A group of vehicle plants buys by open tender for all its sites. It needs a floor-mounted six-axis industrial robot arm to lift body panels, castings and grippers between fixtures, three shifts a day. Fixtures stand all round the robot, so no sector may be out of reach. The halls are dusty, and coolant and wash water splash about.

Each plant has its own fitters. They must be able to change a complete wrist without cutting a lead. After changing a drive, they must find each joint's old zero again, so that taught programs still fit. The robot must bolt to the existing floor plates and run from the plants' existing control cabinets.

The maker is a general machine works. All its mills have vertical spindles, and it can't grind gear teeth.

| Need | Target or limit |
|---|---|
| Payload | 210 kg, centred 240 mm ahead of the tool face and 270 mm off its axis |
| Reach, turning axis to wrist centre | 2700 mm |
| Turning on the base | over 360°, with a mechanical stop that holds from full speed at full load and reach |
| Shoulder / elbow swing | at least 120° / 240° |
| Wrist roll, tool roll / wrist bend | at least ±300° / ±110° |
| Speed, three main axes / three wrist axes | at least 100°/s / 150°/s |
| Repeatability | ±0.2 mm |
| Mass without cabinet | at most 1200 kg |
| Protection | IP65 for drives, plugs and electronics |
| Hall temperature | 5 to 45 °C |
| Tool face | ISO 9409-1-125 |
| Floor plate | 950 mm circle: 25 mm locating pins at two opposite corners, and at all four corners an M24 anchor 8° to each side of the middle |
| Cabinet | 400 V; one motor and brake plug, one data plug (24 V, RS-485) |
| Volume | 300 a year |

**Design reasoning**

**1. What 210 kg asks of each joint**

The load weighs 2060 N. I number the axes A1 (turning) to A6 (tool roll). With the arm stretched forward, the load is 2.81 m from the shoulder and puts 5.8 kN m on A2. At the elbow, with the wrist bent so that the load hangs furthest out, it is 1.73 m × 2060 N = 3.6 kN m. About A4 and A5 its longest lever is √(455² + 270²) = 529 mm, or 1.09 kN m. About A6 it is 270 mm, or 0.56 kN m.

Two motor sizes cover all six axes: 24 N m (60 peak, 5500 rpm) and 8 N m (18 peak, 7000 rpm), both at standstill. Rated joint torque is the motor's through the gearing at 85 percent, or the reducer's own if that is less.

| Axis | Ratio | Rated, kN m | Speed | Motor, rpm |
|---|---|---|---|---|
| A1 | 254 | 5.2 | 105°/s | 4450 |
| A2 | 310 | 6.3 | 105°/s | 5430 |
| A3 | 250 | 5.1 | 112°/s | 4670 |
| A4 | 217 | 1.4 | 179°/s | 6470 |
| A5 | 238 | 1.4 | 172°/s | 6830 |
| A6 | 155 | 0.8 | 219°/s | 5650 |

A3 has 1.5 kN m left for the forearm and wrist. A1 holds no weight, but the stretched arm with its drive is about 4080 kg m² (estimate). Its peak of 13 kN m brings that to full speed in 0.6 s.

All reducers are bought cycloidal units with their own main bearings. Gears ahead of a reducer have their play divided by its ratio: 0.26 mm in the A1 mesh, at 135 mm radius and through 65:1, is 0.08 mm at 2.7 m.

**2. Carrying the shoulder's weight**

With the links added, A2 must hold about 9.6 kN m (estimate), against 6.3 rated. Three ways:
- A bigger drive needs 9600 / (310 × 0.85) = 36 N m, a third motor size.
- A coil spring for the same pull, 22 to 33 kN over 251 mm, stores 12.4 kJ. At 800 MPa shear that is about 48 kg of wire.
- A hydropneumatic cylinder, about 35 kg complete. This wins.

Its bore is 57.15 mm and its rod 31.75 mm, so oil acts on 1773 mm². Two 0.75 l accumulators take it from 125 to 186 bar. At full reach it pulls 33 kN on a 186 mm lever, or 6.1 kN m, which leaves A2 3.5. Four M10 tie rods at 25 kN each hold 100 kN against 67 kN from the oil at 245 bar.

**3. One link arm, and motors behind the elbow**

A forked link arm needs a second arm and bearing on the side where the A2 motor sits. A single one is offset, but the twist is small: about 2.3 kN m from forearm, wrist and load, with the load swung away from the arm. At its 250 × 145 mm waist, with 13 mm walls, that is 2.8 MPa in shear.

Driving the elbow from the column through a parallelogram saves weight at the elbow, but its bars come into line well short of 240°. So the A3 motor sits at the elbow. The A4 and A5 motors stand behind it, where their 21 kg helps to balance the forearm.

Each drives the wrist through a steel tube, 31.75 × 28.575 mm. With pinned ends it would whirl at 7800 rpm over its free 816 mm, and the hubs stiffen it further. By the same sum a solid bar of that diameter reaches only 5800, too little for the 6830 it must run. Aluminium outgrows steel by 0.4 mm over 918 mm and 40 K, so the front hub slides on its key.

**4. A wrist with its last motor in the forearm**

An A6 motor in the head would put 230 mm of motor beside the workpiece. Instead it sits in the forearm and drives a shaft through the hollow A5 tube. Mitre gears and three spur gears, 20:22:24, carry the drive round the A5 axis. The price is coupling: A5's motor must follow A4, and A6's must follow both.

**5. More than one turn, and still a stop**

A fixed stop 28 mm wide and a 50 mm peg at 282 mm radius block 16°, which leaves 344°. So the peg pushes a slider 50 mm along a track first, and A1 gets ±182°.

At full speed, load and reach, 6.9 kJ must go somewhere (estimate). At the 130°/s that the motor could give, it would be 10.5 kJ, so the controller holds A1 to 105°/s. A 30 mm rubber buffer would need over 220 kN. The slider crushes a steel tube, 108 mm long, by about 68 mm at 167 kN. The tube is then renewed.

A drive still at its 13 kN m peak pushes the slider with 46 kN, which leaves 0.068 × (167 − 46) = 8.2 kJ for the swing. With 66 mm of free travel A1 would get ±185°, but the tubes would be 16 mm shorter and leave 0.058 × (167 − 46) = 7.0 kJ, hardly more than the swing brings.

The stop puts about 50 kN m on the A1 reducer's case, and up to 56 as the tube folds and the peg's lever grows. Its 16 M12 screws hold 36 by friction (16 × 68 kN × 0.15 × 0.222 m), and four hardened 12 mm dowels take the rest.

**6. Leads through the joints**

A lead loop outside the base would wind up over 364°. All the motors' leads rise through an 82.55 mm bore on the A1 axis, of which they fill under a fifth, and twist there. Those for A3 to A6 run on inside the link arm and leave it on the A3 axis through a swivel fitting, so that the elbow only twists them too.

The A6 leads have a plug and socket on the forearm's side, which lets the wrist come off uncut. A board in a sealed case, in the connection box on the base, reads all six resolvers and sends them over the one data plug.

**7. Finding zero again**

Each axis has a gauge cartridge whose pin stands 1 mm over a conical notch on the next link. A probe pushes it in. Dowels clock the reducer cases that carry cartridges or notches. They sit in radial slots, because holes in bought reducers and in our own parts can't be reamed together.

**8. Metals and how the shop makes them**

- Base, column, link arm: ductile iron, sand-cast with cores. At 300 a year patterns suit these hollow shapes better than welding and stress-relieving.
- Forearm, wrist body, swivel housing: A356-T6, sand-cast. The load bends the wrist's neck, 98 mm high round a 76 mm bore, with 20 MPa, so iron isn't needed this far out.
- Nine spur gears: 16MnCr5, hobbed and case-hardened. At 12 to 16 m/s their flanks need ISO grade 6, so they go out for grinding.
- Wrist gear case: turned from aluminium bar, then milled. Covers: laser-cut plate, milled.
- Shafts, pins, tool flange, stop peg: turned. Stop slider: milled. Peg and slider are hardened to 40 HRC.
- Connection box and lid: 1.9 mm sheet, laser-cut, bent and powder-coated.
- Bought: motors with brakes and resolvers, reducers, mitre gears, bearings, seals, accumulators, connectors.

The forearm has faces at both ends. On a vertical mill it must stand on end, under light cuts.

**9. Order of assembly**

1. Fit the cable tube, slider, crush tubes and guide plate to the base.
2. Bolt ring gear and peg to the A1 reducer, the reducer to the column, and the column to the base.
3. Fit the A1 motor, then the A2 reducer and motor.
4. Hang the link arm on A2. Fit the forearm with its A3 reducer, then the A3 motor.
5. Build the wrist unit with its gear case and A6 motor on the bench. Slide it in, and fix it with twelve long M10 screws.
6. Insert the A4 and A5 motors with their shafts from the rear.
7. Add the swivel housing, A5 reducer, spur gears, covers, A6 reducer and tool flange.
8. Pin and charge the balancer. Draw in the leads, fit the box, fill with oil and set the zeros.

To change a wrist, the fitter draws back the two rear motors, parts the A6 plug, frees its socket from the forearm and takes out the twelve screws.

**10. Check against the brief**

- Payload: not fully shown. Forward and at rest, the load stays within every axis's rating. But at 5430 rpm 5.5 kW is only 9.7 N m, so each motor's effective torque over a cycle must be worked out, and the weight of forearm and wrist set against A3's 1.5 kN m. Thrown back level over the top, A2 needs up to 5.6 kN m (estimate). At 265:1 it would have only 5.4, so its reducer is 310:1 and itself rated for the load: 24 × 310 × 0.85 = 6.3 kN m, with the motor at 5430 rpm for 105°/s. The brake holds 36 N m × 310 = 11.2 kN m.
- Reach: met, 2701 mm. A2 stops 5° short of level, where a link arm of 1150 mm between its axes would miss by 4 mm. At 1155 mm it gives 350 + 1150.6 + 1200.7 = 2701.3 mm.
- Turning: met, 364°. Its stop: to be tested. With the drive still pushing, the tube should take 8.2 kJ of the swing, against 10.5 × (105 / 130)² = 6.9 kJ.
- Shoulder and elbow: met, 135° and 275°. Wrist: met, ±350° and ±125°.
- Speeds: met, 105°/s and 172°/s at the slowest axes.
- Repeatability: to be tested.
- Mass: met, 1070 kg.
- IP65: to be tested. The box is only a guard; the board's case, plugs, motors and gear rooms are sealed themselves.
- 5 to 45 °C and three shifts: to be tested, once motor heat and the lives of reducers, gears and bearings are worked out.
- Tool face: met, eleven M10 and a 10 H7 hole on 125 mm. Floor plate: met, 25 mm holes on 950 mm, at each corner's middle and 8° to each side. Cabinet: the plugs and voltages are as asked; running from the plants' own cabinets is to be tested.
- Wrist change without cutting a lead: met. Recovery of zero: to be tested after a motor change. With a new A2 reducer, a slot 0.025 mm off at 145 mm radius shifts the wrist by 0.4 mm, so the slots must be held closer, or each reducer's error measured and entered.
- 300 a year: to be tested; the processes suit it, but machine hours aren't worked out and the outside gear grinding must keep pace.

Known weak spots:
- The A2 and A3 buffers are only 30 mm thick. At 105°/s and 2.5 m the load alone carries 2.2 kJ, so they can't stop a full-speed run. The controller must slow these axes near their ends. In case it fails to, a separate watch on their angle and speed must cut the drives and set the brakes early enough; whether the plants' cabinets can do this is to be tested.
- The A1 stop relies on the limit of 105°/s. At 130°/s the swing's 10.5 kJ is more than the 8.2 that the tube takes beside the drive. So the same watch must cut the A1 drive if it runs faster than its limit; the tube then has 0.068 × 167 = 11.4 kJ for the swing. This too is to be tested.
- A crash into the A1 stop, or full peak torque at A5, can dent a dowel slot. That axis must then be zeroed again. The A1 gauge sits on the shifted case, which must be renewed first. At A5 this can happen in normal work: its screws hold 8 × 36 kN × 0.15 × 0.052 m = 2.2 kN m of the 3.2 at peak, so the joint needs more or larger ones before release.
- The balancer's rod runs bare, with only a wiper against dust. It needs a bellows, which isn't in the model yet.

design.py (build123d, millimetres) builds the pieces and their assembly, and ends with product, the parts list, where each made piece names the folder of its shop programs. Its other words: bodies: what moves as one, the first standing still; joins: how the copies of a body hold; joints: a tree, each at 0 in the pose drawn; loops: pins that close a linkage; couples: gears, screws, belts and cables; cables: drawn only; order: each copy with the way it comes from, and how far; show: about six seconds of the product at work; stands: false if it is held, hung or bolted down; mounted: what a wall, door or bench holds; yearly: how many are made in a year; spec: the ratings, loads, sizes and flows of such a product; drives: what moves each axis; tools: tool points with their payload. Part 1 of 5:

FILE: design.py
"""Six-axis industrial robot, 210 kg payload, 2700 mm reach, standing near its transport position."""

import math
from bisect import bisect
from functools import cache
from itertools import accumulate
from typing import NamedTuple

from build123d import *


# Axes
SHOULDER_OUT, SHOULDER_UP = 350, 675
LINK_LENGTH, ELBOW_DROP, FOREARM_LENGTH, FLANGE_OUT = 1155, 41, 1200, 215
POSE = {"A1": -90, "A2": -137, "A3": 150, "A4": 0, "A5": -120, "A6": 0}  # the controller's angles, as it stands
RANGE = {"A1": (-182, 182), "A2": (-140, -5), "A3": (-120, 155), "A4": (-350, 350), "A5": (-125, 125), "A6": (-350, 350)}
SPEED = {"A1": 105, "A2": 105, "A3": 112, "A4": 179, "A5": 172, "A6": 219}
LEAN = -90 - POSE["A2"]  # of the link arm, backward from upright

# Shop standards. Screws are of grade 12.9, torqued and locked with adhesive, as are the threads of the piston rod; the counterbalancer's tie rods are drawn to 25 kN only.
# Screws that bear on or go into aluminium are drawn less: M10 to 36 kN, the case screws of A3, A5 and A6 to 52, 29 and 23 kN, and all others with half their usual torque.
# Ball bearings have the clearance C3, which their fits leave open, and are sealed on both sides unless they are listed as open.
PITCH = {3: 0.5, 4: 0.7, 5: 0.8, 6: 1, 8: 1.25, 10: 1.5, 12: 1.75, 16: 2, 20: 2.5}
CLEARANCE = {3: 3.4, 4: 4.5, 5: 5.5, 6: 6.6, 8: 9, 10: 11, 12: 13.5, 16: 17.5}
COUNTERBORE = {5: 10, 6: 11, 8: 15, 10: 18, 12: 20, 16: 26}
KEY = {4: (4, 2.5, 1.8), 5: (5, 3, 2.3), 6: (6, 3.5, 2.8), 8: (7, 4, 3.3), 10: (8, 5, 3.3)}  # DIN 6885, by width: height, depth in the shaft, in the hub
LOW_KEY = {10: (6, 3.7, 2.4)}  # DIN 6885-3, for a thin wall
CIRCLIP = {12: (1, 11.5), 15: (1, 14.3), 17: (1, 16.2), 35: (1.5, 33)}  # DIN 471, by shaft: thickness, groove
BORE_CIRCLIP = {28: (1.2, 29.4, 2.9, 4.8)}  # DIN 472, by bore: thickness, groove, width opposite the gap, height of the lugs
BEARING = {"6001": (12, 28, 8), "6002": (15, 32, 9), "6003": (17, 35, 10), "6203": (17, 40, 12), "6207": (35, 72, 17), "61807": (35, 47, 7), "61910": (50, 72, 12), "NKIB5901": (12, 24, 16)}
INNER_RING, OPEN_BEARINGS = {"NKIB5901": 17.5}, ["6203"]  # an inner ring that is wider than the outer one; the pinions' front bearings let the oil through to their seals
STOCK, DRAFT, LEAD_IN, GRIND = 4, 2, 0.8, 0.15  # machining stock on castings, draft, chamfer on seats, grinding stock
PLAY, PRESS, PILOT = 0.04, 0.03, 6  # a pilot is so much under its seat, a pressed shaft so much over; depth of the main pilots
J5, K5, M5, PINION_FIT, NOSE_FIT = 0.002, 0.006, 0.015, 0.012, 0.011  # journals are so much over their bearings' bores; the pinions' outer rings sit in aluminium, which gives
WIDE_PLAY, K6, M6, N7, P7 = 0.16, 0.004, 0.01, 0.012, 0.04  # a wide pilot is so much under its seat; seats of outer rings are so much under them
H6, FLOAT = 0.008, 1  # the seat of a floating outer ring is so much wider and deeper than the ring
DOWEL, FIXTURE_HOLE, CLINCH_HOLE, PLUG_DRILL = 8, 9, 8.7, 10.5
BUFFER = (40, 30)

# Mastering. With A1 to A3 as they stand and A4 to A6 at 0, the pin of each axis's gauge cartridge stands over a notch on the other link, into which the probe pushes it.
GAUGE_REACH, GAUGE_GAP = {"short": 16, "long": 50}, 1  # from a cartridge's seat to its pin's tip, and on to the notch's rim
NOTCH, NOTCH_HEAD, NOTCH_SHANK = (12.7, 5), {"pin": 4, "post": 28}, 6  # diameters of the head and of its cone of 90 degrees
HOLDER, HOLDER_SCREWS, HOLDER_END = (18, 9.53), {"short": (27, 37), "long": (47, 57)}, 6  # width, thickness; from the cartridge to its screws
A1_NOTCH, A4_NOTCH, A5_NOTCH, A6_NOTCH = (252, -40, 219), (98.5, 4), (104, 52), 7  # radius, angle, z; radius, ahead of the reducer; behind A5, y; ahead of the reducer
GAUGE_FLAT, GAUGE_STOCK = 12, 3  # a cartridge's seat in a casting is milled, to so far from its axis; the stock on the ear for A5
# Each reducer case that carries a cartridge or a notch is dowelled to its link: z of its face, radius, angles, and the dowels' diameter and length.
CASE_DOWELS = {"A1": (124, 222, (40, 140, 220, 320), (12, 40)), "A2": (140, 145, [45], (DOWEL, 24)), "A3": (80, 142, [10], (DOWEL, 24)), "A4": (66, 110, [90], (DOWEL, 24)), "A6": (37, 85, [135], (DOWEL, 24))}
DOWEL_M6, DOWEL_G7 = 0.012, 0.015  # a hardened dowel is so much over its size, and the slot that clocks a reducer, so that it comes off its dowel
# Each reducer is ordered with radial slots for its dowels, each within 0.025 of its true line: the pilot centres it, and the dowels only clock it and take torque.
DOWEL_SLOT, DOWEL_ROOM = 1, 0.2  # each slot is so much longer than its dowel is thick, and where a joint has several, all but the first are so much wider

# Base
BASE_SIDE, BASE_CORNER, FOOT_HEIGHT, FOOT_FROM, PLATE_TOP = 830, 120, 10, 225, 32
ANCHOR_CIRCLE, ANCHOR_SPREAD, ANCHOR_HOLE = 950, 8, 25  # for M24 anchors; the middle hole of three takes a locating pin
BASE_SKIN = [(PLATE_TOP - 2, 392, 200, 215, 352), (182, 366, 104, 160, 256), (206, 296, 76, 130, 220)]  # z, then two corners of the octagon
BASE_ROOM = [(24, 377, 193, 210, 338), (171, 352, 101, 156, 245), (178, 280, 66, 120, 204)]
BASE_WINDOW = (190, 96, 112, 50, 105)  # width, height, height of its middle, bearing from the x axis, shift along x
BASE_RING, BASE_TOP, BASE_CEILING, BASE_OPENING = 400, 232, 196, 380
CEILING_ROOM = 350  # the thick roof is recessed for the heads of the A1 reducer's screws
A1_FACE = BASE_TOP - PILOT
DECK_WIDTH, DECK_FRONT, DECK_DEPTH, DECK_TOP, DECK_TAPER = 366, 354, 176, 220, 4  # the cast tower inside the connection box
DECK_BEAM = [(-300, 150), (-236, 150), (-198, 196), (-300, 196)]  # y, z of the iron under the stop's track
# The sliding A1 stop, greased with MoS2 paste. Beyond its travel the slider crushes a steel tube over about 68, with 167 kN friction included: 8.2 kJ beside the drive's push of 46 kN. The tube is then renewed.
# At full reach and speed the links and 210 kg at their load point bring 5.0 kJ, the A1 rotor 0.9, and the ring gear with the reducer's input 1.0.
STOP_TRACK, STOP_TRAVEL, STOP_BUFFER, STOP_BUFFER_SCREW = 282, 50, (31.75, 22.225, 108), 8  # the last: from the tube's end to its screw
SLIDER, SLIDER_LENGTH, SLIDER_DEPTH, SLIDER_HORN, SLIDER_TIP, SLIDER_KNEE, SLIDER_HEIGHT = 68, 80, 56, 28, 28, 109, 128  # above its knee the horn is upright, so that it doesn't lift the peg
SLIDER_ROOM, SLIDER_WEB = 44, 12  # each tube folds up in a room in the slider's foot, against the web between the two
TRACK_END, TRACK_RELIEF = STOP_TRAVEL + SLIDER_WEB / 2 + STOP_BUFFER[2], 15  # its corners are drilled out, so that the slider can run to the end
GUIDE, GUIDE_SCREWS, GUIDE_SUNK = (364, 132, 25.4), [(x, y) for x in range(-105, 106, 30) for y in (-46, 46)], 13  # the screws' heads are sunk, clear of the A1 gauge pin
# The peg is hardened to 40 HRC and stands on a flange, which is let into the ring. The stop bends it with 770 MPa of 1100 and pulls one M16 with 115 kN of 152; the spigot takes the shear only.
PEG, PEG_REACH, PEG_HEIGHT, PEG_SEAT, PEG_BOSS = 50, 314, 282, 228, (150, 12)  # the last: width and depth of a boss under the ring
PEG_FLANGE, PEG_SCREWS, PEG_SPIGOT, PEG_ROOT = (144, 52, 26), 108, (40, 18), 3  # length, height, thickness; between its two screws; diameter, length; the cone at the peg's root
TRUNK_CLIP, TRUNK_Y, BASE_EARTH = (72, 50), -210, (60, -372)  # bore and reach of the harness's clip on the base's floor
CABLE_TUBE, TUBE_PRESS, TUBE_CONE = (95, 82.55, 202, 462), 0.05, (89, 10)  # outside, bore, from z, to z; the cone that leads the seal on
TUBE_RING, HARNESS_WINDOW = (10, 4, 90.4), (270, 100, 100)  # groove of the O-ring in its pressed end: z, width, root; the way into the box: width, height, z of its middle

# Connection box
BOX_WIDTH, BOX_FRONT, BOX_BOTTOM, BOX_TOP, SHEET_GAUGE, BEND = 374, 408, 34, 312, 1.9, 2
BOX_SCREW, BOX_POST, LID_POST, LID_BACK, LID_LIP = (160, 52), (160, 174, 55.1), (160, 306), 190, 26
CONNECTORS = {"Motor": (-119, 124, 160), "Data": (-25, 141, 126)}  # x, z, length
CONNECTOR_WIDTH, PORTS, EARTH_STUD = 43, [(-59, 56), (-19, 56)], (-85, 48)
BOARD, BOARD_AT, BOARD_HOLES, BOARD_STANDOFF = (150, 110, 1.6), (73, 142), (140, 100), 8  # it stands on end in a sealed case behind the panel
BOARD_CASE, BOARD_CASE_WALL, BOARD_LID, GASKET, BOARD_LID_SCREW, BOARD_EAR = (176, 136, 32), 3, 4, (2, 1.6), (80, 60), (96, 45)  # the gasket free and squeezed
RESOLVER_SOCKETS, DATA_SOCKET = [(x, y) for x in (-40, -10) for y in (-32, 0, 32)], (-66, -16)  # on the board, each under a gland of the lid

# Column: z, front x, rear x, near y, far y, fullness (far, near)
RING, RING_TOP, REST_FLAT = 478, 350, 235
TOWER = [(RING_TOP - 12, -239, 239, -239, 239, (2, 2)), (370, -246, 239, -239, 239, (2, 2)), (397, -316, 236, -239, 224, (2, 2.1)), (430, -396, 228, -236, 184, (2.3, 2.4)),
         (464, -450, 214, -231, 124, (3, 2.9)), (505, -495, 190, -223, 112, (4.5, 3.4)), (580, -543, 140, -212, 112, (6, 3.9)), (675, -561, 66, -200, 112, (6, 4)),
         (755, -547, -6, -188, 112, (6, 4)), (820, -510, -82, -174, 112, (6, 4)), (864, -462, -160, -158, 110, (6, 4)), (888, -412, -230, -135, 104, (5, 3.6)), (899, -352, -298, -90, 80, (4, 3))]
# its tail: x, bottom z, top z, near y, far y, fullness
TAIL = [(-70, 430, 775, -150, 100, 5), (20, 410, 745, -186, 124, 5), (110, 398, 716, -196, 135, 5), (200, 402, 704, -187, 135, 5), (270, 426, 704, -168, 135, 5),
        (340, 484, 712, -146, 135, 5), (400, 540, 720, -126, 135, 5), (440, 576, 714, -116, 134, 4.5), (466, 606, 692, -108, 130, 4.5), (478, 636, 664, -90, 112, 4)]
COLUMN_WALL, TUB_FLOOR, GEAR_ROOF, A1_MOTOR_FACE, TUBE_BOSS = 14, 441, 423, 466, 452
TUBE_SEAL, SUMP = (120, 12), (-260, 397)  # x and z of the tub's lowest floor, which drains it well below the seal
OVAL = [(-355, 858), (-445, 830), (-500, 768), (-519, 685), (-502, 600), (-443, 538), (-350, 510), (-240, 510), (-168, 534), (-141, 602), (-161, 705), (-222, 802), (-285, 847)]
TUB_MOUTH = [(-12, -130), (110, -160), (275, -132), (372, -104), (384, 0), (372, 104), (275, 112), (80, 112), (-12, 90), (-26, 0)]
TAIL_WINDOW = [(58, 630), (348, 628), (325, 572), (180, 494), (138, 494)]
PIVOT, PIVOT_BOSS, PIVOT_FACE, PIVOT_NEAR, PIVOT_BORE = (430, 632), 106, 212, -122, 56  # where the counterbalancer hangs on the tail
A2_LEAD_HOLE, HARNESS_HOLE = (-110, 590), (-20, 545)  # y, z in the wall behind the A2 motor; x, z in the far wall
SIDE_PAD, TAIL_PAD = (-28, 574, -212), (265, 660, -174)  # x, z, y
TAIL_BOSSES, TAIL_BOSS, FOOT_RECESS = [(396, 530), (330, 478)], (50, 122), (152, 369, 30, 16)  # x, z under the tail's far half; their diameter and length; x, z, width and height of a shallow recess above the ring
A2_SEAT, LINK_FACE = 40, 180  # y of the A2 reducer's back, and of both reducers' outputs
STOP_RADIUS, STOP_FINGER, STOP_Y, STOP_GAP = 203, 208, 150, 14.5  # A2 stop: radius, the finger's angle on the link arm, its plane, angle from finger to buffer seat
FINGER_END = 16  # the link arm's two fingers end so far beyond that plane

# Link arm: z along it, front x, rear x, inner y, outer y, fullness (outer, inner)
LINK_PARTING, LINK_WALL = 240, 13
LINK = [(-178, -196, 178, 184, 345, (4, 5)), (10, -200, 180, 184, 348, (4, 5)), (130, -196, 182, 184, 362, (4, 5)), (300, -160, 155, 186, 362, (4, 5)), (500, -135, 133, 190, 350, (4, 5)),
        (700, -125, 125, 190, 335, (4, 5)), (905, -131, 131, 188, 321, (4, 5)), (1055, -153, 153, 184, 313, (4.5, 5)), (1145, -162, 162, 184, 310, (5, 5)), (1317, -162, 162, 184, 310, (5, 5))]
LINK_WEB, ELBOW_OPENING = 210, 244  # y of the faces that the screws bear on; the round opening at A3
WEB_RELIEF = {"A2": (0, 116), "A3": (LINK_LENGTH, 86)}  # z and diameter of the cast reliefs in the middle of each web
HOOD = [(-260, -58), (-150, -45), (-112, 66), (-48, 122), (48, 122), (112, 66), (150, 0), (235, -70), (235, -240), (-260, -240)]
CLEVIS, CLEVIS_ARCH = [(120, -80), (120, 62), (190, 62), (190, 115), (300, 170), (300, -80)], 62  # in the wall the slot ends in a half round about this z
# Where the slot and the hood break the box section, its walls are three times as thick: 60 MPa at A1's rated torque
LINK_COLLARS = [[(138, 0), (138, 130), (160, 220), (230, 220), (230, 0)], [(-230, -80), (-144, -80), (-158, 0), (-190, 80), (-230, 80)]]
COLLAR_FOOT, COLLAR_FILLET = (-168, -22, 44), 36  # x, z and diameter of the round foot in which the hood's collar runs out into the A2 web, and its fillet
CRANK, CRANK_LUG, CRANK_FACE, BALANCER_Y, CLEVIS_GAP = (197, 34), 124, 336, 270, 56
LINK_BOSS, LINK_LUG, A3_STOP_RADIUS, A3_FINGER = (5, 288, 178), (46, 36, 187), 190, 270  # the lug on its end: width, thickness, reach from A3
# The harness leaves the link arm on the A3 axis, through a swivel fitting: the conduit's bow turns with the arm, and only twists the leads along the link
ELBOW_POSTS, ELBOW_PLATE, CONDUIT_SIZE, CONDUIT_FITTING = (110, 100), (132, 4.76), 40, (50, 40)  # circle, length; diameter, thickness; the fitting's thread and height

# Arm, with x forward from A3 and y toward the viewer: x, bottom z, top z, far y, near y, fullness
ARM_REAR, ARM_FRONT, ARM_WALL = -196, 756, 12
ARM = [(ARM_REAR - 10, -205, 147, -100, 98, 5), (-150, -205, 151, -112, 104, 4.6), (-45, -202, 160, -124, 110, 4), (57, -196, 155, -126, 116, 3.7), (150, -190, 132, -126, 121, 3.3), (250, -184, 107, -124, 123, 2.9),
       (344, -176, 90, -122, 122, 2.6), (464, -169, 80, -120, 120, 2.4), (600, -164, 78, -120, 120, 2.2), (700, -163, 80, -121, 121, 2.05), (ARM_FRONT + 10, -163, 81, -122, 122, 2)]
A3_MOTOR_FACE, A3_SEAT, A3_FLOOR, A3_LUG_END = 70, 100, 53, 170
SHAFT_OFFSET = 82  # of the A4 and A5 motors from the forearm's axis
ARM_PANEL, ARM_BOSSES, ARM_BOSS_FACE, A6_GLAND = (400, 732, 92, 122), [(458, 32), (293, 44), (178, 64)], 127, 178
A6_PORT = (40, 125, 60, 52)  # bore, y of its face; the socket's flange and screw circle
CLAMP_PAD, ARM_CLAMPS = (122, 296, 2, 86, ARM_BOSS_FACE), [(142, 64), (-162, 70)]
CLAMP_SOLID = 36  # the pad is solid for this length, where its threads are, and cored out beyond
SPARE_CLAMPS, CONDUIT_PAD, CONDUIT_CLIP = (39, 16), (335, 98), 34  # z of two more holes under the first clip; x of the conduit on the arm's back, z of its pad; reach of its clip
LOAD_PADS, LOAD_PAD_TOP, LOAD_HOLES = (-150, 192), 170, 36
ARM_MOUTH, CASE_PILOT = 198, 206

# Wrist gear case, along the forearm from A3
GEAR_CASE, CASE_REAR, CASE_FLOOR, CASE_END, A4_FACE = (244, 236), 750, 827, 884, 950
A5_WHEEL_AT, A4_WHEEL_AT, WHEEL_WIDTH, PINION_BEARING, PINION_TAIL = 832, 856, 18, 760, 722
PINION_WIDTH = WHEEL_WIDTH + 6
PINION_ROOM, WHEEL_HUB, WHEEL_SPACER = 43, 48, 1
PINION_SEAL, PINION_SEAL_AT, SEAL_WAY = (17, 30, 7), CASE_FLOOR - 20, (32, 803)  # each pinion's seal comes in from the rear through a wider way: its diameter, and where it ends
SEAL_TRACK, SEAL_GROOVE = (101.3, 25, 10), (2.7, 1.5)  # of the O-ring on the case's front: radius, that of its bows round the pinions' rooms, their blends; width and depth
UNIT_SCREWS = (220, 30)  # circle and angle of four screws that keep the A4 reducer on the gear case while the wrist is off the arm
SHAFT_END, A5_TUBE, A6_BAR = 15, (38.1, 19.05), 15.875
SHAFT_SEAL, SHAFT_TRACK = (22, 5), (24, 38)  # two seals, back to back in the A5 tube's rear end, part the nose's oil from the gear case's; from and to where the A6 shaft is hardened for them
CONNECTING_TUBE, BOND = (31.75, 28.575), 0.05  # so thin a tube whirls at 9500 rpm, and turns at 6830 at most; play of its bonded hubs

# Wrist, with x forward from the wrist centre: x, bottom z, top z, far y, near y, fullness
NECK_END, NECK_FLANGE, NECK_PAD, NECK_RELIEF = 220, 198, (-178, -18, 60), (121.5, 6)
NECK = [(-NECK_END - 10, -60, 60, -60, 60, 2), (-170, -54, 54, -55, 55, 2.6), (-110, -49, 49, -52, 52, 3.4), (-20, -48, 48, -48, 48, 3.6)]
NOSE, NOSE_NEAR, NOSE_FAR, SWIVEL_SEAL = 132, 55, 52, 7
CHEEK_IN, CHEEK_FLOOR, CHEEK_OUT, COVER = 58, 80, 118, 9.53
PEAR, PEAR_ROOM = (91, 56, 103), (71, 37, 110)  # the gear cheek and its room: large radius, small radius, their distance
DROP, DROP_ROOM = (119, 70, 82), 202  # the reducer cheek
PEAR_SCREWS, DROP_SCREWS, PEAR_PLUG = (80, [(68, 62), (127, 42)]), (109, [(60, 91), (126, 40)]), 45
CROSS_AXIS, BARREL, BARREL_FACE = 110, 186, 160
CARTRIDGE, CARTRIDGE_FLANGE, CARTRIDGE_CIRCLE, SPUR_AT, SPUR_WIDTH = 50, (70, 8), 60, 96, 16
CARTRIDGE_PLAY = 0.015  # g6: each cartridge slides into its seat, the rear one also through the floating swivel bearing, and its screws hold it
CARTRIDGE_RING, CARTRIDGE_CORD = (68, 2.7, 47), 2  # an O-ring keeps the gear cheek's oil in: y, width and root of its groove
TOOL_FLANGE, TOOL_CIRCLE, TOOL_CENTRE, A6_FACE = 160, 125, 80, 197  # ISO 9409-1-125
NOSE_PLUGS, BARREL_PLUGS = (10, (60, -60)), (145, (15, 195))  # fill and drain: y and angles on the nose, x and angles on the barrel

# Gears: module, teeth
A1_BACKLASH = 0.13  # each of the two A1 gears' teeth are so much thinner: 0.26 in the mesh, of which the pilots' play and the seats' error take 0.17 at most
A1_PINION, A1_GEAR, A1_GEAR_AT, A1_GEAR_WIDTH = (3, 23, A1_BACKLASH), (3, 90, A1_BACKLASH), 385, 30
WRIST_PINION, WRIST_WHEEL = (2, 18), (2, 64)
SPURS = [(2.5, 20), (2.5, 22), (2.5, 24)]
MITRE = {"A5": (2.5, 26, 11, 35, 50, 56, 10), "A6": (2, 20, 8, 12, 30, 32, 4)}  # then face width, bore, hub, mounting distance, key
BACKLASH, MITRE_BACKLASH = 0.05, 0.08  # each wrist gear's teeth are so much thinner
A1_MOTOR_OUT = A1_PINION[0] * (A1_PINION[1] + A1_GEAR[1]) / 2
IDLER_AT = SPURS[0][0] * (SPURS[0][1] + SPURS[1][1]) / 2
IDLER_FOOT, IDLER_PRESS, IDLER_COLLAR = (20, 18), 0.05, 22.225  # diameter and length of the idler pin's end in the aluminium, its fit (u6), and the collar that seats it

# Counterbalancer, along its axis from the rear pivot
# Charged to 125 bar, it reaches 186 after its stroke of 251 (219 in a fast move, 245 if also hot: 70 percent of the burst disc's 350), and takes 6120 of the 9630 N m that load A2 at full reach.
EYE_BEARING, PIN_CIRCLE, PIN_FLANGE = (40, 62, 28, 22), 72, (90, 10)  # GE40: bore, outside, widths of inner and outer ring
REAR_EYE, ROD_EYE = (140, 70, 72, 98), (88, 40, 75, 48)  # diameter, width, length of the foot, its height
# The four tie rods, at 25 kN each, hold 100 kN against the oil's 67, and press the barrel with 120 MPa at the eye and 165 at the manifold and under the O-ring.
CYLINDER, CYLINDER_SPIGOT, CYLINDER_AT, CYLINDER_EDGE = (69.85, 57.15), 67, (68, 368), 0.3  # its ends: at the eye, at the manifold; the chamfers of the first
ROD, ROD_LENGTH, PISTON_LENGTH, ROD_SEAL, ROD_BUSH, ROD_WIPER = 31.75, 408, 24, (41.3, 8), (35.7, 25), (41.3, 7)
ROD_THREAD, ROD_RING = (20, 1.5), (17.3, 2.2, 21.1, 3)  # O-ring in the thread's relief: bore, cord, and its counterbore in the piston
MANIFOLD, MANIFOLD_AT, TIE_RODS, GLAND = (270, 80, 60), 352, (38, 22), (108, 12, 56, 40)
ACCUMULATOR, ACCUMULATOR_OUT, GAUGE_OUT = (128, 178), 107, 72
BONDED_SEAL, BONDED_THICK = {12: (12.7, 14.6, 18), 16: (16.7, 19.3, 24), 18: (18.7, 21.3, 26)}, 1.5  # by thread: bore of the lip, bore and outside of the steel ring


class Motor(NamedTuple):
    name: str
    flange: float
    thick: float
    pilot: float
    circle: float
    screw: int
    length: float
    shaft: tuple  # diameter, length, key width, key length
    torque: tuple  # N m, rated and peak
    kg: float


LARGE = Motor("AC servomotor 190 frame, 400 V, 5.5 kW, 24 N m at standstill, up to 5500 rpm, with shaft seal, 24 V brake of 36 N m and resolver", 190, 22, 180, 215, 12, 290, (32, 58, 10, 45), (24, 60), 25)
SMALL = Motor("AC servomotor 126 frame, 400 V, 2.8 kW, 8 N m at standstill, up to 7000 rpm, with shaft seal, 24 V brake of 13 N m and resolver", 126, 17, 110, 130, 8, 230, (24, 50, 8, 32), (8, 18), 10.5)


class Reducer(NamedTuple):
    """A bought cycloidal reducer."""

    ratio: int
    kg: float
    output: float
    bearing: tuple  # bore, section
    front: float  # z at which the case begins
    case: list  # diameter, up to z
    case_screws: tuple  # circle, count, size, first angle, places left out
    output_screws: tuple
    bore: list  # of the carrier: diameter, from z
    gear: tuple  # on the input, in its room in the carrier: diameter, from z, to z
    pilot: float = 0


REDUCER = {
    "A1": Reducer(65, 108, 360, (344, 26), 36, [(RING, 124), (412, 131)], (444, 18, 12, 10, (8, 9)), (300, 18, 16, 0, ()), [(102, 0), (142, 18)], (170, 40, 52)),
    "A2": Reducer(310, 62, 236, (224, 18), 15, [(330, 140)], (290, 28, 16, 6.43, (3, 10, 17, 24)), (196, 18, 16, 0, ()), [(32, 36), (50, 108)], (56, 42, 54)),
    "A3": Reducer(250, 40, 206, (196, 16), 15, [(256, 56), (310, 80), (256, 125)], (284, 18, 12, 0, ()), (164, 16, 16, 0, ()), [(32, 36), (50, 108)], (56, 42, 54)),
    "A4": Reducer(61, 12, 170, (160, 12), 7, [(200, 36), (236, 66), (196, 70)], (220, 12, 10, 15, ()), (142, 12, 10, 15, ()), [(44, 0), (82, 14)], (100, 26, 36)),
    "A5": Reducer(68, 9, 136, (128, 11), 5, [(164, 43), (198, 60), (164, 63)], (182, 12, 8, 15, ()), (104, 9, 10, 180, (0,)), [(52, -4), (32, 10)], (48, 30, 40), 72),
    "A6": Reducer(129, 6.5, 120, (112, 9), 5, [(148, 15), (BARREL, 37), (148, 54)], (166, 12, 8, 0, (3, 9)), (98, 12, 8, 15, ()), [(22, 12)], (38, 20, 28), 60),
}


# ---------------------------------------------------------------- frames and shapes that the pieces share
X, Y, Z = Vector(1, 0, 0), Vector(0, 1, 0), Vector(0, 0, 1)
FOOT = (Align.CENTER, Align.CENTER, Align.MIN)
UPRIGHT = Plane((0, 0, 0), Z, Y)  # rows that rise along z
LYING = Plane((0, 0, 0), X, Y)  # rows along x, parted at y = 0
SHOULDER = Vector(-SHOULDER_OUT, 0, SHOULDER_UP)
AT_LINK = Pos(SHOULDER) * Rot(0, LEAN, 0)
AT_ARM = AT_LINK * Pos(0, 0, LINK_LENGTH) * Rot(0, 0, 180) * Rot(0, POSE["A3"] - 90, 0)
AT_FOREARM = AT_ARM * Pos(0, 0, -ELBOW_DROP)
AT_WRIST = AT_FOREARM * Pos(FOREARM_LENGTH, 0, 0)
AT_HEAD = AT_WRIST * Rot(0, POSE["A5"], 0)


def facing(origin, way, x=None):
    """A plane at origin that looks along way. Its x is the frame's x, or z if it looks along x."""
    return Plane(tuple(origin), x or (Z if abs(Vector(way).X) > 0.999 else X), way)


def side(y):
    """A plane at y on which a sketch is drawn in x and z; it looks along -y."""
    return facing((0, y, 0), -Y)


def polar(r, angle):
    return r * math.cos(math.radians(angle)), r * math.sin(math.radians(angle))


def circle_of(pcd, count, start=0.0, skip=()):
    return [polar(pcd / 2, start + 360 * k / count) for k in range(count) if k not in skip]


def bolt_circle(screws):
    return circle_of(screws[0], screws[1], *screws[3:])


def both(x, y):
    return [(x, y), (-x, y), (-x, -y), (x, -y)]


def outline(points, radius=0):
    """A face through corners, rounded by radius."""
    turn = sum(a[0] * b[1] - a[1] * b[0] for a, b in zip(points, [*points[1:], points[0]]))
    with BuildSketch(mode=Mode.PRIVATE) as sketch:
        Polygon(*(points if turn > 0 else points[::-1]), align=None)
        if radius:
            fillet(sketch.vertices(), radius)
    return sketch.face()


def rounded(length, width, radius):
    with BuildSketch(mode=Mode.PRIVATE) as sketch:
        SlotOverall(length, width) if 2 * radius == width else RectangleRounded(length, width, radius)
    return sketch.face()


def prism(plane, face, start, end):
    return Solid.extrude(plane.offset(start) * face, plane.z_dir * (end - start))


def grown(points, by):
    """The same corners with every side moved outward."""
    sign, out = math.copysign(1, sum(a[0] * b[1] - a[1] * b[0] for a, b in zip(points, [*points[1:], points[0]]))), []
    for a, b, c in zip([points[-1], *points], points, [*points[1:], points[0]]):
        n, m = (Vector(q[1] - p[1], p[0] - q[0]).normalized() * sign for p, q in ((a, b), (b, c)))
        out.append(tuple(Vector(b) + (n + m) * (by / (1 + n.dot(m))))[:2])
    return out


def slope(height):
    return abs(height) * math.tan(math.radians(DRAFT))


def stack(plane, layers):
    """A ruled solid through faces, each at its height over the plane."""
    return Solid.make_loft([(plane.offset(h) * face).outer_wire() for h, face in layers], ruled=True)


def drafted(plane, points, radius, *heights):
    """A prism with draft, widest on the plane, up to each height on either side of it."""
    return stack(plane, [(h, outline(grown(points, -slope(h)), radius)) for h in sorted({0, *heights})])


def oblong(u, v, width, height):
    return [(u + a, v + b) for a, b in both(width / 2, height / 2)]


def spun(profile, plane=Plane.XY):
    """A solid of revolution about the plane's z, from corners (radius, z)."""
    return plane * Solid.revolve(Face(Wire.make_polygon([(r, 0, z) for r, z in profile])), 360, Axis.Z)


def rod(d, start, end, plane=Plane.XY):
    return spun([(0, start), (d / 2, start), (d / 2, end), (0, end)], plane)


def sector(start, end, inner, outer):
    """The corners of a lug between two angles."""
    middle = (start + end) / 2
    return [polar(inner, start), polar(outer, start), polar(outer + 2, middle), polar(outer, end), polar(inner, end), polar(inner + 1, middle)]


def stepped(start, *steps, edge=0.5):
    """Corners (radius, z) of a turned contour from steps (diameter, up to z). Its outer corners are chamfered by edge; a negative edge makes it a bore."""
    corners, radii = [], [d / 2 for d, _ in steps]
    for k, (r, z0, z1) in enumerate(zip(radii, [start, *(z for _, z in steps)], (z for _, z in steps))):
        for z, other, way in ((z0, k - 1, 1), (z1, k + 1, -1)):
            drop = (r - radii[other]) * math.copysign(1, edge) if 0 <= other < len(radii) else 9
            c = min(abs(edge), max(drop, 0) / 3)
            corners += [(r - math.copysign(c, edge), z), (r, z + way * c)][::way] if c else [(r, z)]
    return corners


def turned(outer, inner=None):
    """Revolves an outer and an inner contour, both with z rising, into the part that is being built."""
    back = inner[::-1] if inner else [(0, outer[-1][1]), (0, outer[0][1])]
    revolve(Plane.XZ * outline([*outer, *back]), Axis.Z)


def boss(plane, d, *heights):
    """A round boss with draft, widest on the plane."""
    levels = sorted({0, *heights})
    return spun([(0, levels[0]), *((d / 2 - slope(h), h) for h in levels), (0, levels[-1])], plane)


def pear(large, small, distance):
    """Two circles and their tangents."""
    angle = math.degrees(math.acos((large - small) / distance))
    (a, b), (c, d) = polar(large, angle), polar(small, angle)
    c += distance
    return Face(Wire([Edge.make_three_point_arc((a, b), (-large, 0), (a, -b)), Edge.make_line((a, -b), (c, -d)), Edge.make_three_point_arc((c, -d), (distance + small, 0), (c, d)), Edge.make_line((c, d), (a, b))]))


def section(x, y0, y1, z0, z1, above, below, mid, lean):
    """A superellipse across x, y0 to y1 wide at the parting mid and z0 to z1 high. Full sections lean in from the parting."""
    y, half, edges = (y0 + y1) / 2, (y1 - y0) / 2, []
    for high, power in ((z1 - mid, above), (z0 - mid, below)):
        inward = min(lean * min(power - 2, 1) * abs(high), 0.4 * half)
        turns = [k * math.pi / 400 for k in range(401)]
        rise = [abs(math.sin(t)) ** (2 / power) if 0 < k < 400 else 0 for k, t in enumerate(turns)]
        fine = [Vector(x, y + (half - inward * r) * math.copysign(abs(math.cos(t)) ** (2 / power), math.cos(t)), mid + high * r) for t, r in zip(turns, rise)]
        steps = [b - a for a, b in zip(fine, fine[1:])]
        run = [0, *accumulate(step.length + 0.5 * (a.get_angle(step) + step.get_angle(b)) for a, step, b in zip([steps[0], *steps], steps, [*steps[1:], steps[-1]]))]  # closer points round the corners
        spots = [(bisect(run, s := run[-1] * k / 14) - 1, s) for k in range(1, 14)]
        points = [fine[0], *(fine[i] + (fine[i + 1] - fine[i]) * ((s - run[i]) / (run[i + 1] - run[i])) for i, s in spots), fine[-1]]
        ways = [Vector(0, -inward, way * high).normalized() * (points[1] - points[0]).length for way in (1, -1)]
        edges.append(Edge.make_spline(points, ways, parameters=list(range(15)), scale=False))
    return Wire(edges)


def boxed(wire):
    """The corners of a polygon round a section, with the same side directions for all sections."""
    points, ways = [wire @ (k / 300) for k in range(300)], [Vector(0, *polar(1, start + a)) for start in (0, 90, 180, 270) for a in (0, 8, 20, 36, 54, 70, 82)]
    sides = [(way, max(way.dot(p) for p in points)) for way in ways]
    return [X * points[0].X + (m * g - n * h).cross(X) / n.cross(m).X for (n, g), (m, h) in zip(sides, [*sides[1:], sides[0]])]


def barrel(row, depth):
    """Rows that close an end like a barrel about the pull."""
    x, y0, y1, z0, z1, above, below, mid = row
    y, out = (y0 + y1) / 2, []
    for f in (0.12, 0.2, 0.3, 0.4, 0.5, 0.6, 0.7, 0.8, 0.87, 0.93, 0.97, 0.99, 1):
        g = 1 - (1 - f) ** 4 * 1.3
        out.append((x + depth * (1 - math.sqrt(1 - f * f)), y + (y0 - y) * f, y + (y1 - y) * f, mid + (z0 - mid) * g, mid + (z1 - mid) * g, above, below, mid))
    return out


def evenly(rows, count):
    """Rows at even steps, on curves through the given ones that never overshoot."""
    steps = [math.hypot(b[0] - a[0], max(abs(v - u) for u, v in zip(a[1:5], b[1:5]))) for a, b in zip(rows, rows[1:])]
    rates = [[(v - u) / h for u, v in zip(a, b)] for a, b, h in zip(rows, rows[1:], steps)]
    slopes = [rates[0], *([2 * p * q / (p + q) if p * q > 0 else 0 for p, q in zip(a, b)] for a, b in zip(rates, rates[1:])), rates[-1]]
    out = []
    for i in range(count):
        s, k = i * sum(steps) / (count - 1), 0
        while k < len(steps) - 1 and s > steps[k]:
            s, k = s - steps[k], k + 1
        t, h = s / steps[k], steps[k]
        out.append([(1 + 2 * t) * (1 - t) ** 2 * a + t * (1 - t) ** 2 * h * p + t * t * (3 - 2 * t) * b + t * t * (t - 1) * h * q for a, b, p, q in zip(rows[k], rows[k + 1], slopes[k], slopes[k + 1])])
    return out


def skin(rows, at, wall=0.0, mid=0.0, ends=None, count=22, flats=False):
    """A smooth body through rows; with wall, the room inside it. ends: the depths of two barrel ends. flats: made of flats, as a core box may be."""
    if at == LYING:
        rows = [(r[0], -r[2], -r[1], *r[3:]) for r in rows]
    rows = [(*r[:5], *(r[5] if isinstance(r[5], tuple) else (r[5], r[5])), mid) for r in rows]
    near = lambda k: (rows[max(k - 1, 0)], rows[min(k + 1, len(rows) - 1)])
    rate = lambda k, i: (near(k)[1][i] - near(k)[0][i]) / (near(k)[1][0] - near(k)[0][0])
    rows = [(r[0], *(r[i] + wall * min(math.hypot(1, rate(k, i)), 3) * (1 if i % 2 else -1) for i in range(1, 5)), *r[5:]) for k, r in enumerate(rows)]
    if ends:
        rows = barrel((rows[0][0] + wall, *rows[0][1:]), ends[0] - wall) + rows[1:-1] + barrel((rows[-1][0] - wall, *rows[-1][1:]), wall - ends[1])[::-1]
    rows = evenly(rows, count)
    steep = [min(math.hypot(1, rate(k, 1), rate(k, 2)), 3) for k in range(count)]
    wires = [section(*r, math.tan(math.radians(1.5)) * s) for r, s in zip(rows, steep)]
    if not flats:
        return Solid.make_loft([at * wire for wire in wires])
    rims = [[at.from_local_coords(corner) for corner in boxed(wire)] for wire in wires]
    quads = [[a[k - 1], a[k], b[k], b[k - 1]] for a, b in zip(rims, rims[1:]) for k in range(len(a))]
    return Solid(Shell([Face(Wire.make_polygon(corners)) for corners in (rims[0][::-1], *quads, rims[-1])]))


class Holes(NamedTuple):
    """Like holes in a plane that looks out of the metal."""

    kind: str  # drill, tap, ream; face and bore (flat bottom); seat (a bore to H7, with a lead-in)
    plane: Plane
    points: list
    d: float
    depth: float
    inside: float = 0  # a face or bore has no metal inside this diameter
    pitch: float = 0
    through: bool = False
    spare: float = 3  # a blind thread is drilled so many pitches deeper

    @property
    def core(self):
        """The drill that goes first, and how deep its full diameter goes."""
        if self.kind == "tap":
            return round(self.d - self.pitch + 0.01, 1), self.depth + (1 if self.through else self.spare * self.pitch)
        if self.kind == "ream":
            return round(self.d - (0.3 if self.d < 13 else 0.5), 1), self.depth + 2
        return self.d, self.depth


def drilled(plane, points, d, depth):
    return Holes("drill", plane, points, d, depth)


def tapped(plane, points, d, depth, pitch=0, through=False):
    return Holes("tap", plane, points, d, depth, pitch=pitch or PITCH[d], through=through)


def reamed(plane, points, d, depth):
    return Holes("ream", plane, points, d, depth)


def faced(plane, d, over=STOCK + 2, inside=0, points=((0, 0),)):
    """Takes off what stands up to over above the plane."""
    return Holes("face", plane.offset(over), list(points), d, over, inside)


def bored(plane, d, depth, inside=0, points=((0, 0),)):
    return Holes("bore", plane, list(points), d, depth, inside)


def seat(plane, d, depth, inside=0, points=((0, 0),)):
    return Holes("seat", plane, list(points), d, depth, inside)


class Recess(NamedTuple):
    """A milled pocket with round corners; its length runs along the plane's x."""

    plane: Plane
    length: float
    width: float
    radius: float
    depth: float


def keyway(d, width, length, z, form=KEY):
    """In a shaft along z, on its +x side."""
    return Recess(Plane((d / 2, 0, z), Z, X), length, width, width / 2, form[width][1])


def places(holes, lift=0.0, frame=Location()):
    return [frame * holes.plane.location * Pos(u, v, lift) for u, v in holes.points]


def sink(*groups):
    """Cuts holes and recesses into the part that is being built."""
    tools = []
    for h in groups:
        if isinstance(h, Recess):
            tools.append(prism(h.plane, rounded(h.length, h.width, h.radius), 0.5, -h.depth))
            continue
        r, (core, deep) = h.d / 2, h.core
        if h.kind in ("drill", "tap", "ream"):
            step = [(r, -h.depth), (core / 2, -h.depth)] if core != h.d else []
            profile = [(r, 0), *step, (core / 2, -deep), (0, -deep - core / 2 * math.tan(math.radians(20)))]
        else:
            profile = [*([(r + LEAD_IN, 0), (r, -LEAD_IN)] if h.kind == "seat" else [(r, 0)]), (r, -h.depth), (0, -h.depth)]
        tool = spun([(0, 0.5), (profile[0][0], 0.5), *profile])
        tools += [place * tool for place in places(h)]
    add(tools, mode=Mode.SUBTRACT)


def broach(bore, width, start, end, form=KEY):
    """Cuts a hub's keyway, on the +x side."""
    add(Solid.make_box(bore / 2 + form[width][2], width, end - start + 2, Plane((0, -width / 2, start - 1))), mode=Mode.SUBTRACT)


def threads(*groups):
    """The entries of a bought piece's tapped holes."""
    return [{"male": False, "d": h.d, "pitch": h.pitch, "from": list(at.position), "to": list((at * Pos(0, 0, -h.depth)).position)} for h in groups if h.kind == "tap" for at in places(h)]


def male(d, pitch, start, end):
    return [{"male": True, "d": d, "pitch": pitch, "from": [0, 0, start], "to": [0, 0, end]}]


def flank(module, teeth, backlash=BACKLASH):
    """An involute flank of 20 degrees from root to tip: radius, and angle from the tooth's middle."""
    pitch = module * teeth / 2
    base, root, tip = pitch * math.cos(math.radians(20)), pitch - 1.25 * module, pitch + module
    involute = lambda r: math.tan(a := math.acos(min(base / r, 1))) - a
    half, low = (math.pi * module / 2 - backlash) / 2 / pitch + involute(pitch), max(base, root)
    return [(r, math.degrees(half - involute(r))) for r in [root] * (low > root) + [low + (tip - low) * (k / 4) ** 1.4 for k in range(5)]]


def cut_teeth(gear, start, end):
    """Cuts the gaps of a spur gear with a tooth on +x."""
    step, curve = 360 / gear[1], flank(*gear)
    left, right = ([Vector(*polar(r, a), start - 1) for r, a in side] for side in (curve, [(r, step - a) for r, a in curve]))
    out, foot = Vector(*polar(curve[-1][0] + gear[0], step / 2), start - 1), len(curve) - 5
    rim = [Edge.make_spline(side[foot:]) for side in (left, right)] + [Edge.make_line(a, b) for a, b in ((left[-1], out), (out, right[-1]), (left[0], right[0]), *[(left[0], left[1]), (right[0], right[1])] * foot)]
    gap = Solid.extrude(Face(Wire(rim)), Z * (end - start + 2))
    add([Rot(0, 0, step * k) * gap for k in range(gear[1])], mode=Mode.SUBTRACT)


# ---------------------------------------------------------------- planes and holes that the pieces share
def across(x, y, z, way):
    return facing((x, y, z), Y * way)


def level(z, way=1, x=0, y=0):
    return facing((x, y, z), Z * way)


def along(x, way=1, z=0):
    return facing((x, 0, z), X * way)


def radial(r, angle, z):
    return Plane((*polar(r, angle), z), Z, (*polar(1, angle), 0))


def within(outer, plane):
    """A plane that is given in the coordinates of another."""
    return Plane(outer.location * plane.location)


def over_notch(z, head="pin", reach="short"):
    """Where a cartridge has its seat, if the notch has its own at z."""
    return z + NOTCH_HEAD[head] + GAUGE_GAP + GAUGE_REACH[reach]


def notch_hole(plane):
    return reamed(plane, [(0, 0)], DOWEL, NOTCH_SHANK + 1)


def oil_hole(name, planes, depth):
    """Holes for taper plugs M12 x 1.5, each drilled on into the oil room."""
    return {f"{name} {kind} {k}": hole for k, at in enumerate(planes, 1) for kind, hole in (("way", drilled(at, [(0, 0)], PLUG_DRILL, depth)), ("plug", tapped(at, [(0, 0)], 12, 14, 1.5)))}


def wedged(shape, start, end):
    """Gives draft to both ends of a shape that lies along x and is parted at y = 0."""
    return shape & drafted(side(0), oblong((start + end) / 2, 0, end - start, 800), 10, -200, 200)


def motor_screws(plane, motor):
    return tapped(plane, circle_of(motor.circle, 4, 45), motor.screw, 1.5 * motor.screw + 3)


def dowel_points(gear):
    return circle_of(gear.output_screws[0] - 60, 2)


def case_dowels(axis, link=None):
    """The places of a reducer case's dowels; given the link's face."""
    z, radius, angles, (d, length) = CASE_DOWELS[axis]
    if link:
        return reamed(link, [polar(radius, -angle) for angle in angles], d, length / 2 + 2)
    return reamed(level(z), [polar(radius, angle) for angle in angles], d, length / 2)


def dowel_slots(dowels):
    """The radial slots that take these dowels in a reducer."""
    face, widths = dowels.plane, [dowels.d + (DOWEL_ROOM if k else DOWEL_G7) for k in range(len(dowels.points))]
    return [Recess(Plane(at.position, at.position - face.origin, face.z_dir), dowels.d + DOWEL_SLOT, width, width / 2, dowels.depth) for at, width in zip(places(dowels), widths)]


def buffer_seat(x, z, angle, radius, y, toward):
    """The drafted end of a stop lug that stands at an angle from +x toward +z, and looks toward rising (1) or falling (-1) angles."""
    (u, v), (c, s) = polar(1, angle), polar(1, DRAFT)
    way = Vector(-v, 0, u) * toward
    return Plane(Vector(x + u * radius, y, z + v * radius) - way * slope(y), Vector(u, 0, v), way * c + Y * math.copysign(s, y))


# ---------------------------------------------------------------- base
def octagon(a, b, c, d):
    return [(a, b), (c, d), (-c, d), (-a, b), (-a, -b), (-c, -d), (c, -d), (a, -b)]

@cache
def base_body():
    parting, plate, foot = level(FOOT_HEIGHT), both(BASE_SIDE / 2, BASE_SIDE / 2), BASE_SIDE / 2 - FOOT_FROM
    with BuildPart() as base:
        add(drafted(parting, plate, BASE_CORNER, PLATE_TOP - FOOT_HEIGHT))
        soles = drafted(parting, plate, BASE_CORNER, -FOOT_HEIGHT - STOCK)
        add([soles & drafted(parting, oblong(x, y, 2 * foot, 2 * foot), 30, -FOOT_HEIGHT - STOCK) for x, y in both(FOOT_FROM + foot, FOOT_FROM + foot)])
        add(stack(Plane.XY, [(z, outline(octagon(*corners), 70)) for z, *corners in BASE_SKIN]))
        add(boss(level(BASE_CEILING), BASE_RING, BASE_TOP + STOCK - BASE_CEILING))
        deck = oblong(0, DECK_DEPTH / 2 - DECK_FRONT, DECK_WIDTH, DECK_DEPTH)
        add(stack(Plane.XY, [(PLATE_TOP - 2, outline(deck, 20)), (DECK_TOP + STOCK, outline(grown(deck, -DECK_TAPER), 20))]))
        add(boss(level(BASE_SKIN[1][0], 1, *polar(*A1_NOTCH[:2])), 30, A1_NOTCH[2] + STOCK - BASE_SKIN[1][0]))
        wall = BOX_FRONT - SHEET_GAUGE
        for x in (-BOX_SCREW[0], BOX_SCREW[0]):  # bosses that carry the box
            add(stack(Plane.XY, [(z, outline(oblong(x, 45 - wall, w, 90), 5)) for z, w in ((PLATE_TOP - 2, 32), (BOX_SCREW[1] + 14, 29))]))
    return base.part


@cache
def base_prints():
    return [boss(level(FOOT_HEIGHT), BASE_OPENING, -50, 20)]


@cache
def base_core():
    width, height, middle, bearing, shift = BASE_WINDOW
    with BuildPart() as core:
        for x, y in both(*polar(1, bearing)):
            way = Vector(x, y, 0)
            add(prism(Plane((math.copysign(shift, x), 0, middle), Z.cross(way), way), rounded(width, height, 24), 150, 400))
        add(prism(across(0, 0, HARNESS_WINDOW[2], -1), rounded(*HARNESS_WINDOW[:2], 25), 150, 400))
        add(base_body(), mode=Mode.INTERSECT)
        add(stack(Plane.XY, [(z, outline(octagon(*corners), 60)) for z, *corners in BASE_ROOM]))
        add(boss(level(BASE_ROOM[1][0]), CEILING_ROOM, BASE_CEILING - STOCK - BASE_ROOM[1][0]))
        add([*base_prints(), rod(CABLE_TUBE[1] - 8, BASE_CEILING - 20, BASE_TOP + STOCK)])
        add(prism(Plane.YZ, outline(DECK_BEAM), -TRACK_END - 6, TRACK_END + 6), mode=Mode.SUBTRACT)
    return core.part


def base_cuts():
    gear, deck, ceiling = REDUCER["A1"], level(DECK_TOP, y=-STOP_TRACK), level(BASE_CEILING, -1)
    anchors = lambda offsets: [polar(ANCHOR_CIRCLE / 2, corner + a) for corner in (45, 135, 225, 315) for a in offsets]
    reach, notch = (FOOT_FROM + BASE_SIDE / 2) / 2, level(A1_NOTCH[2], 1, *polar(*A1_NOTCH[:2]))
    return {"fixture holes": drilled(level(PLATE_TOP), [*both(130, 388)[:2], *both(402, 170)], FIXTURE_HOLE, PLATE_TOP - FOOT_HEIGHT + 1),
            "feet": faced(level(0, -1), 280, STOCK + 0.5, points=both(reach, reach)),
            "rear edge": faced(across(0, BASE_SIDE / 2 - 1, 0, 1), BASE_SIDE),  # where the gate was
            "ceiling": faced(ceiling, gear.output_screws[0] + 40, STOCK + 0.5, CABLE_TUBE[1] - 8),
            "top": faced(level(BASE_TOP), BASE_RING + 2, STOCK + 0.5, CABLE_TUBE[1] - 8),
            "reducer seat": seat(level(BASE_TOP), gear.output, PILOT, CABLE_TUBE[1] - 8),
            "tube seat": seat(level(A1_FACE), CABLE_TUBE[0], A1_FACE - CABLE_TUBE[2], CABLE_TUBE[1] - 8),
            "cable way": bored(level(CABLE_TUBE[2]), CABLE_TUBE[1] + 2, 8, CABLE_TUBE[1] - 8),
            "reducer screws": drilled(level(A1_FACE), bolt_circle(gear.output_screws), CLEARANCE[16], A1_FACE - BASE_CEILING + 1),
            "reducer dowel": reamed(level(A1_FACE), dowel_points(gear)[:1], DOWEL, 14),
            "deck": Recess(level(DECK_TOP + STOCK + 1, y=-STOP_TRACK - 4), DECK_WIDTH + 24, GUIDE[1] + 16, 12, STOCK + 1),
            "track corners": drilled(deck, both(TRACK_END - TRACK_RELIEF / 3, SLIDER / 2 - TRACK_RELIEF / 3), TRACK_RELIEF, SLIDER_DEPTH + 0.5),
            "stop track": Recess(deck, 2 * TRACK_END, SLIDER, 10, SLIDER_DEPTH),
            "guide screws": tapped(deck, GUIDE_SCREWS, 12, 26),
            "buffer screws": tapped(deck.offset(-SLIDER_DEPTH), circle_of(2 * (TRACK_END - STOP_BUFFER_SCREW), 2), 6, 16),
            "notch face": faced(notch, 32, STOCK + 0.5), "notch": notch_hole(notch),
            "box posts": tapped(side(SHEET_GAUGE - BOX_FRONT + BOX_POST[2]), both(*BOX_POST[:2])[:2], 6, 14),
            "box screws": tapped(side(SHEET_GAUGE - BOX_FRONT), both(*BOX_SCREW)[:2], 6, 16),
            "earth screw": tapped(level(PLATE_TOP), [BASE_EARTH], 8, 14),
            "clip screw": tapped(level(FOOT_HEIGHT, -1), [(TRUNK_CLIP[1], -TRUNK_Y)], 6, BASE_ROOM[0][0] - FOOT_HEIGHT, through=True),
            "anchors": drilled(level(PLATE_TOP), anchors((-ANCHOR_SPREAD, ANCHOR_SPREAD)), ANCHOR_HOLE, PLATE_TOP + 1),
            "locating pins": reamed(level(PLATE_TOP), anchors((0,)), ANCHOR_HOLE, PLATE_TOP + 1)}


def make_base():
    with BuildPart() as base:
        add(base_body())
        add(base_core(), mode=Mode.SUBTRACT)
        sink(*base_cuts().values())
    return base.part


# ---------------------------------------------------------------- rotating column
A2_STOPS = (STOP_FINGER + 90 + RANGE["A2"][0] - STOP_GAP, STOP_FINGER + 90 + RANGE["A2"][1] + STOP_GAP)


def oval(by):
    return Face(Wire([Edge.make_spline([Vector(p) for p in grown(OVAL, by)], periodic=True, parameters=list(range(len(OVAL) + 1)))]))


@cache
def column_body():
    shoulder = across(-SHOULDER_OUT, 0, SHOULDER_UP, -1)
    with BuildPart() as column:
        add(skin(TOWER, UPRIGHT, count=26))
        add(skin(TAIL, LYING))
        add(boss(across(PIVOT[0], 0, PIVOT[1], 1), PIVOT_BOSS, PIVOT_NEAR, REST_FLAT + 1))
        add(drafted(shoulder, sector(A2_STOPS[0] - 44, A2_STOPS[0] - 3, 172, 240), 8, 24, -76))  # ridge, and the buffers' lugs
        add([drafted(shoulder, sector(*ends, 177, 236), 8, -170) for ends in ((A2_STOPS[0] - 14, A2_STOPS[0]), (A2_STOPS[1], A2_STOPS[1] + 14))])
        add(drafted(side(-140), oblong(*SIDE_PAD[:2], 70, 38), 15, -140 - SIDE_PAD[2]))
        add(boss(across(TAIL_PAD[0], -120, TAIL_PAD[1], -1), 44, -120 - TAIL_PAD[2]))
        add([boss(across(x, 0, z, 1), *TAIL_BOSS) for x, z in TAIL_BOSSES])
        add(drafted(side(-REST_FLAT), oblong(*FOOT_RECESS), 4, -90) - rod(RING - 8, RING_TOP, TUB_FLOOR), mode=Mode.SUBTRACT)
        rests = [(0, RING_TOP - 5.9), *((y * way, z) for way in (1, -1) for y, z in ((REST_FLAT, RING_TOP - 1.5), (REST_FLAT, TOWER[-1][0] - 1))[::way])]
        add(prism(Plane.YZ, outline(rests), -600, 600), mode=Mode.INTERSECT)  # draft on the foot's stock, and three flats to rest on in the mill
        add(boss(across(-SHOULDER_OUT, 130, SHOULDER_UP, -1), REDUCER["A2"].case[0][0] - 4, 130 - A2_SEAT - STOCK), mode=Mode.SUBTRACT)
    return column.part


@cache
def column_prints():
    mouth = prism(Plane.XY, outline(TUB_MOUTH, 30), 560, 900) & drafted(side(0), oblong(180, 680, 700, 300), 10, -200, 200)
    return [Solid.make_loft([(side(y) * oval(by)).outer_wire() for y, by in ((-STOCK, 9), (-260, 3))], ruled=True), mouth,
            drafted(side(-60), grown(TAIL_WINDOW, 4), 14, 180), spun([(0, 280), (200, 290), (200, RING_TOP), (0, RING_TOP)]), boss(across(PIVOT[0], 0, PIVOT[1], 1), PIVOT_BORE - 4, PIVOT_NEAR - 30, REST_FLAT + 35),
            boss(across(HARNESS_HOLE[0], 70, HARNESS_HOLE[1], 1), 70, 90)]


@cache
def column_cores():
    pocket, mouth, window, foot, pivot, harness = column_prints()
    motor_pad, gear_axis = oblong(A1_MOTOR_OUT, 0, LARGE.flange + 8, LARGE.flange + 8), level(0, 1, -4, -10)
    with BuildPart() as tub:
        add(skin(TOWER[2:11], UPRIGHT, COLUMN_WALL + 1, count=11, flats=True))
        add(skin(TAIL[:7], LYING, COLUMN_WALL + 1, count=7, flats=True))
        front, shoulder = [(-300, 1000), (-700, 1000), (-700, 490), (-545, 490), (-486, 534), (-440, 506), (-370, 488)], across(-SHOULDER_OUT, 0, SHOULDER_UP, -1)
        around_pocket = [(-190, 488), (-135, 528), (-114, 602), (-136, 715), (-198, 826), (-262, 872), (-262, 1000)]
        add([prism(side(0), outline(front[1:] + around_pocket, 12), -14, 300), prism(side(0), outline([*front, (-300, 600)], 12), -300, -14), rod(366, -300, -14, shoulder),
             rod(412, 300, TUB_FLOOR, gear_axis), prism(Plane.XY, outline(oblong(300, 0, 600, 600)), 300, TUB_FLOOR), prism(Plane.XY, outline(motor_pad, 20), 400, A1_MOTOR_FACE + STOCK),
             rod(146, 400, TUBE_BOSS), rod(PIVOT_BOSS - 8, -300, 300, across(PIVOT[0], 0, PIVOT[1], 1))], mode=Mode.SUBTRACT)
        add([mouth, window, harness, rod(50, -175, -90, facing((0, *A2_LEAD_HOLE), X)), pocket])
        add(shoulder * Rot(0, 0, 68) * Solid.revolve(Plane.XZ * Pos(194, -46) * rounded(19, 56, 6), A2_STOPS[0] - 68, Axis.Z))  # hollows the ring round the A2 reducer
    with BuildPart() as gear_room:
        add(spun([(0, 362), (188, 362), (188, 398), (172, GEAR_ROOF), (0, GEAR_ROOF)], gear_axis))
        add([foot, rod(400, RING_TOP - 1, 364), rod(92, 362, A1_MOTOR_FACE + STOCK, level(0, x=A1_MOTOR_OUT)), rod(128, 414, 436, level(0, x=A1_MOTOR_OUT - 8)), rod(CABLE_TUBE[0] + 8, 400, TUBE_BOSS)])
    return [tub.part, gear_room.part, pivot]
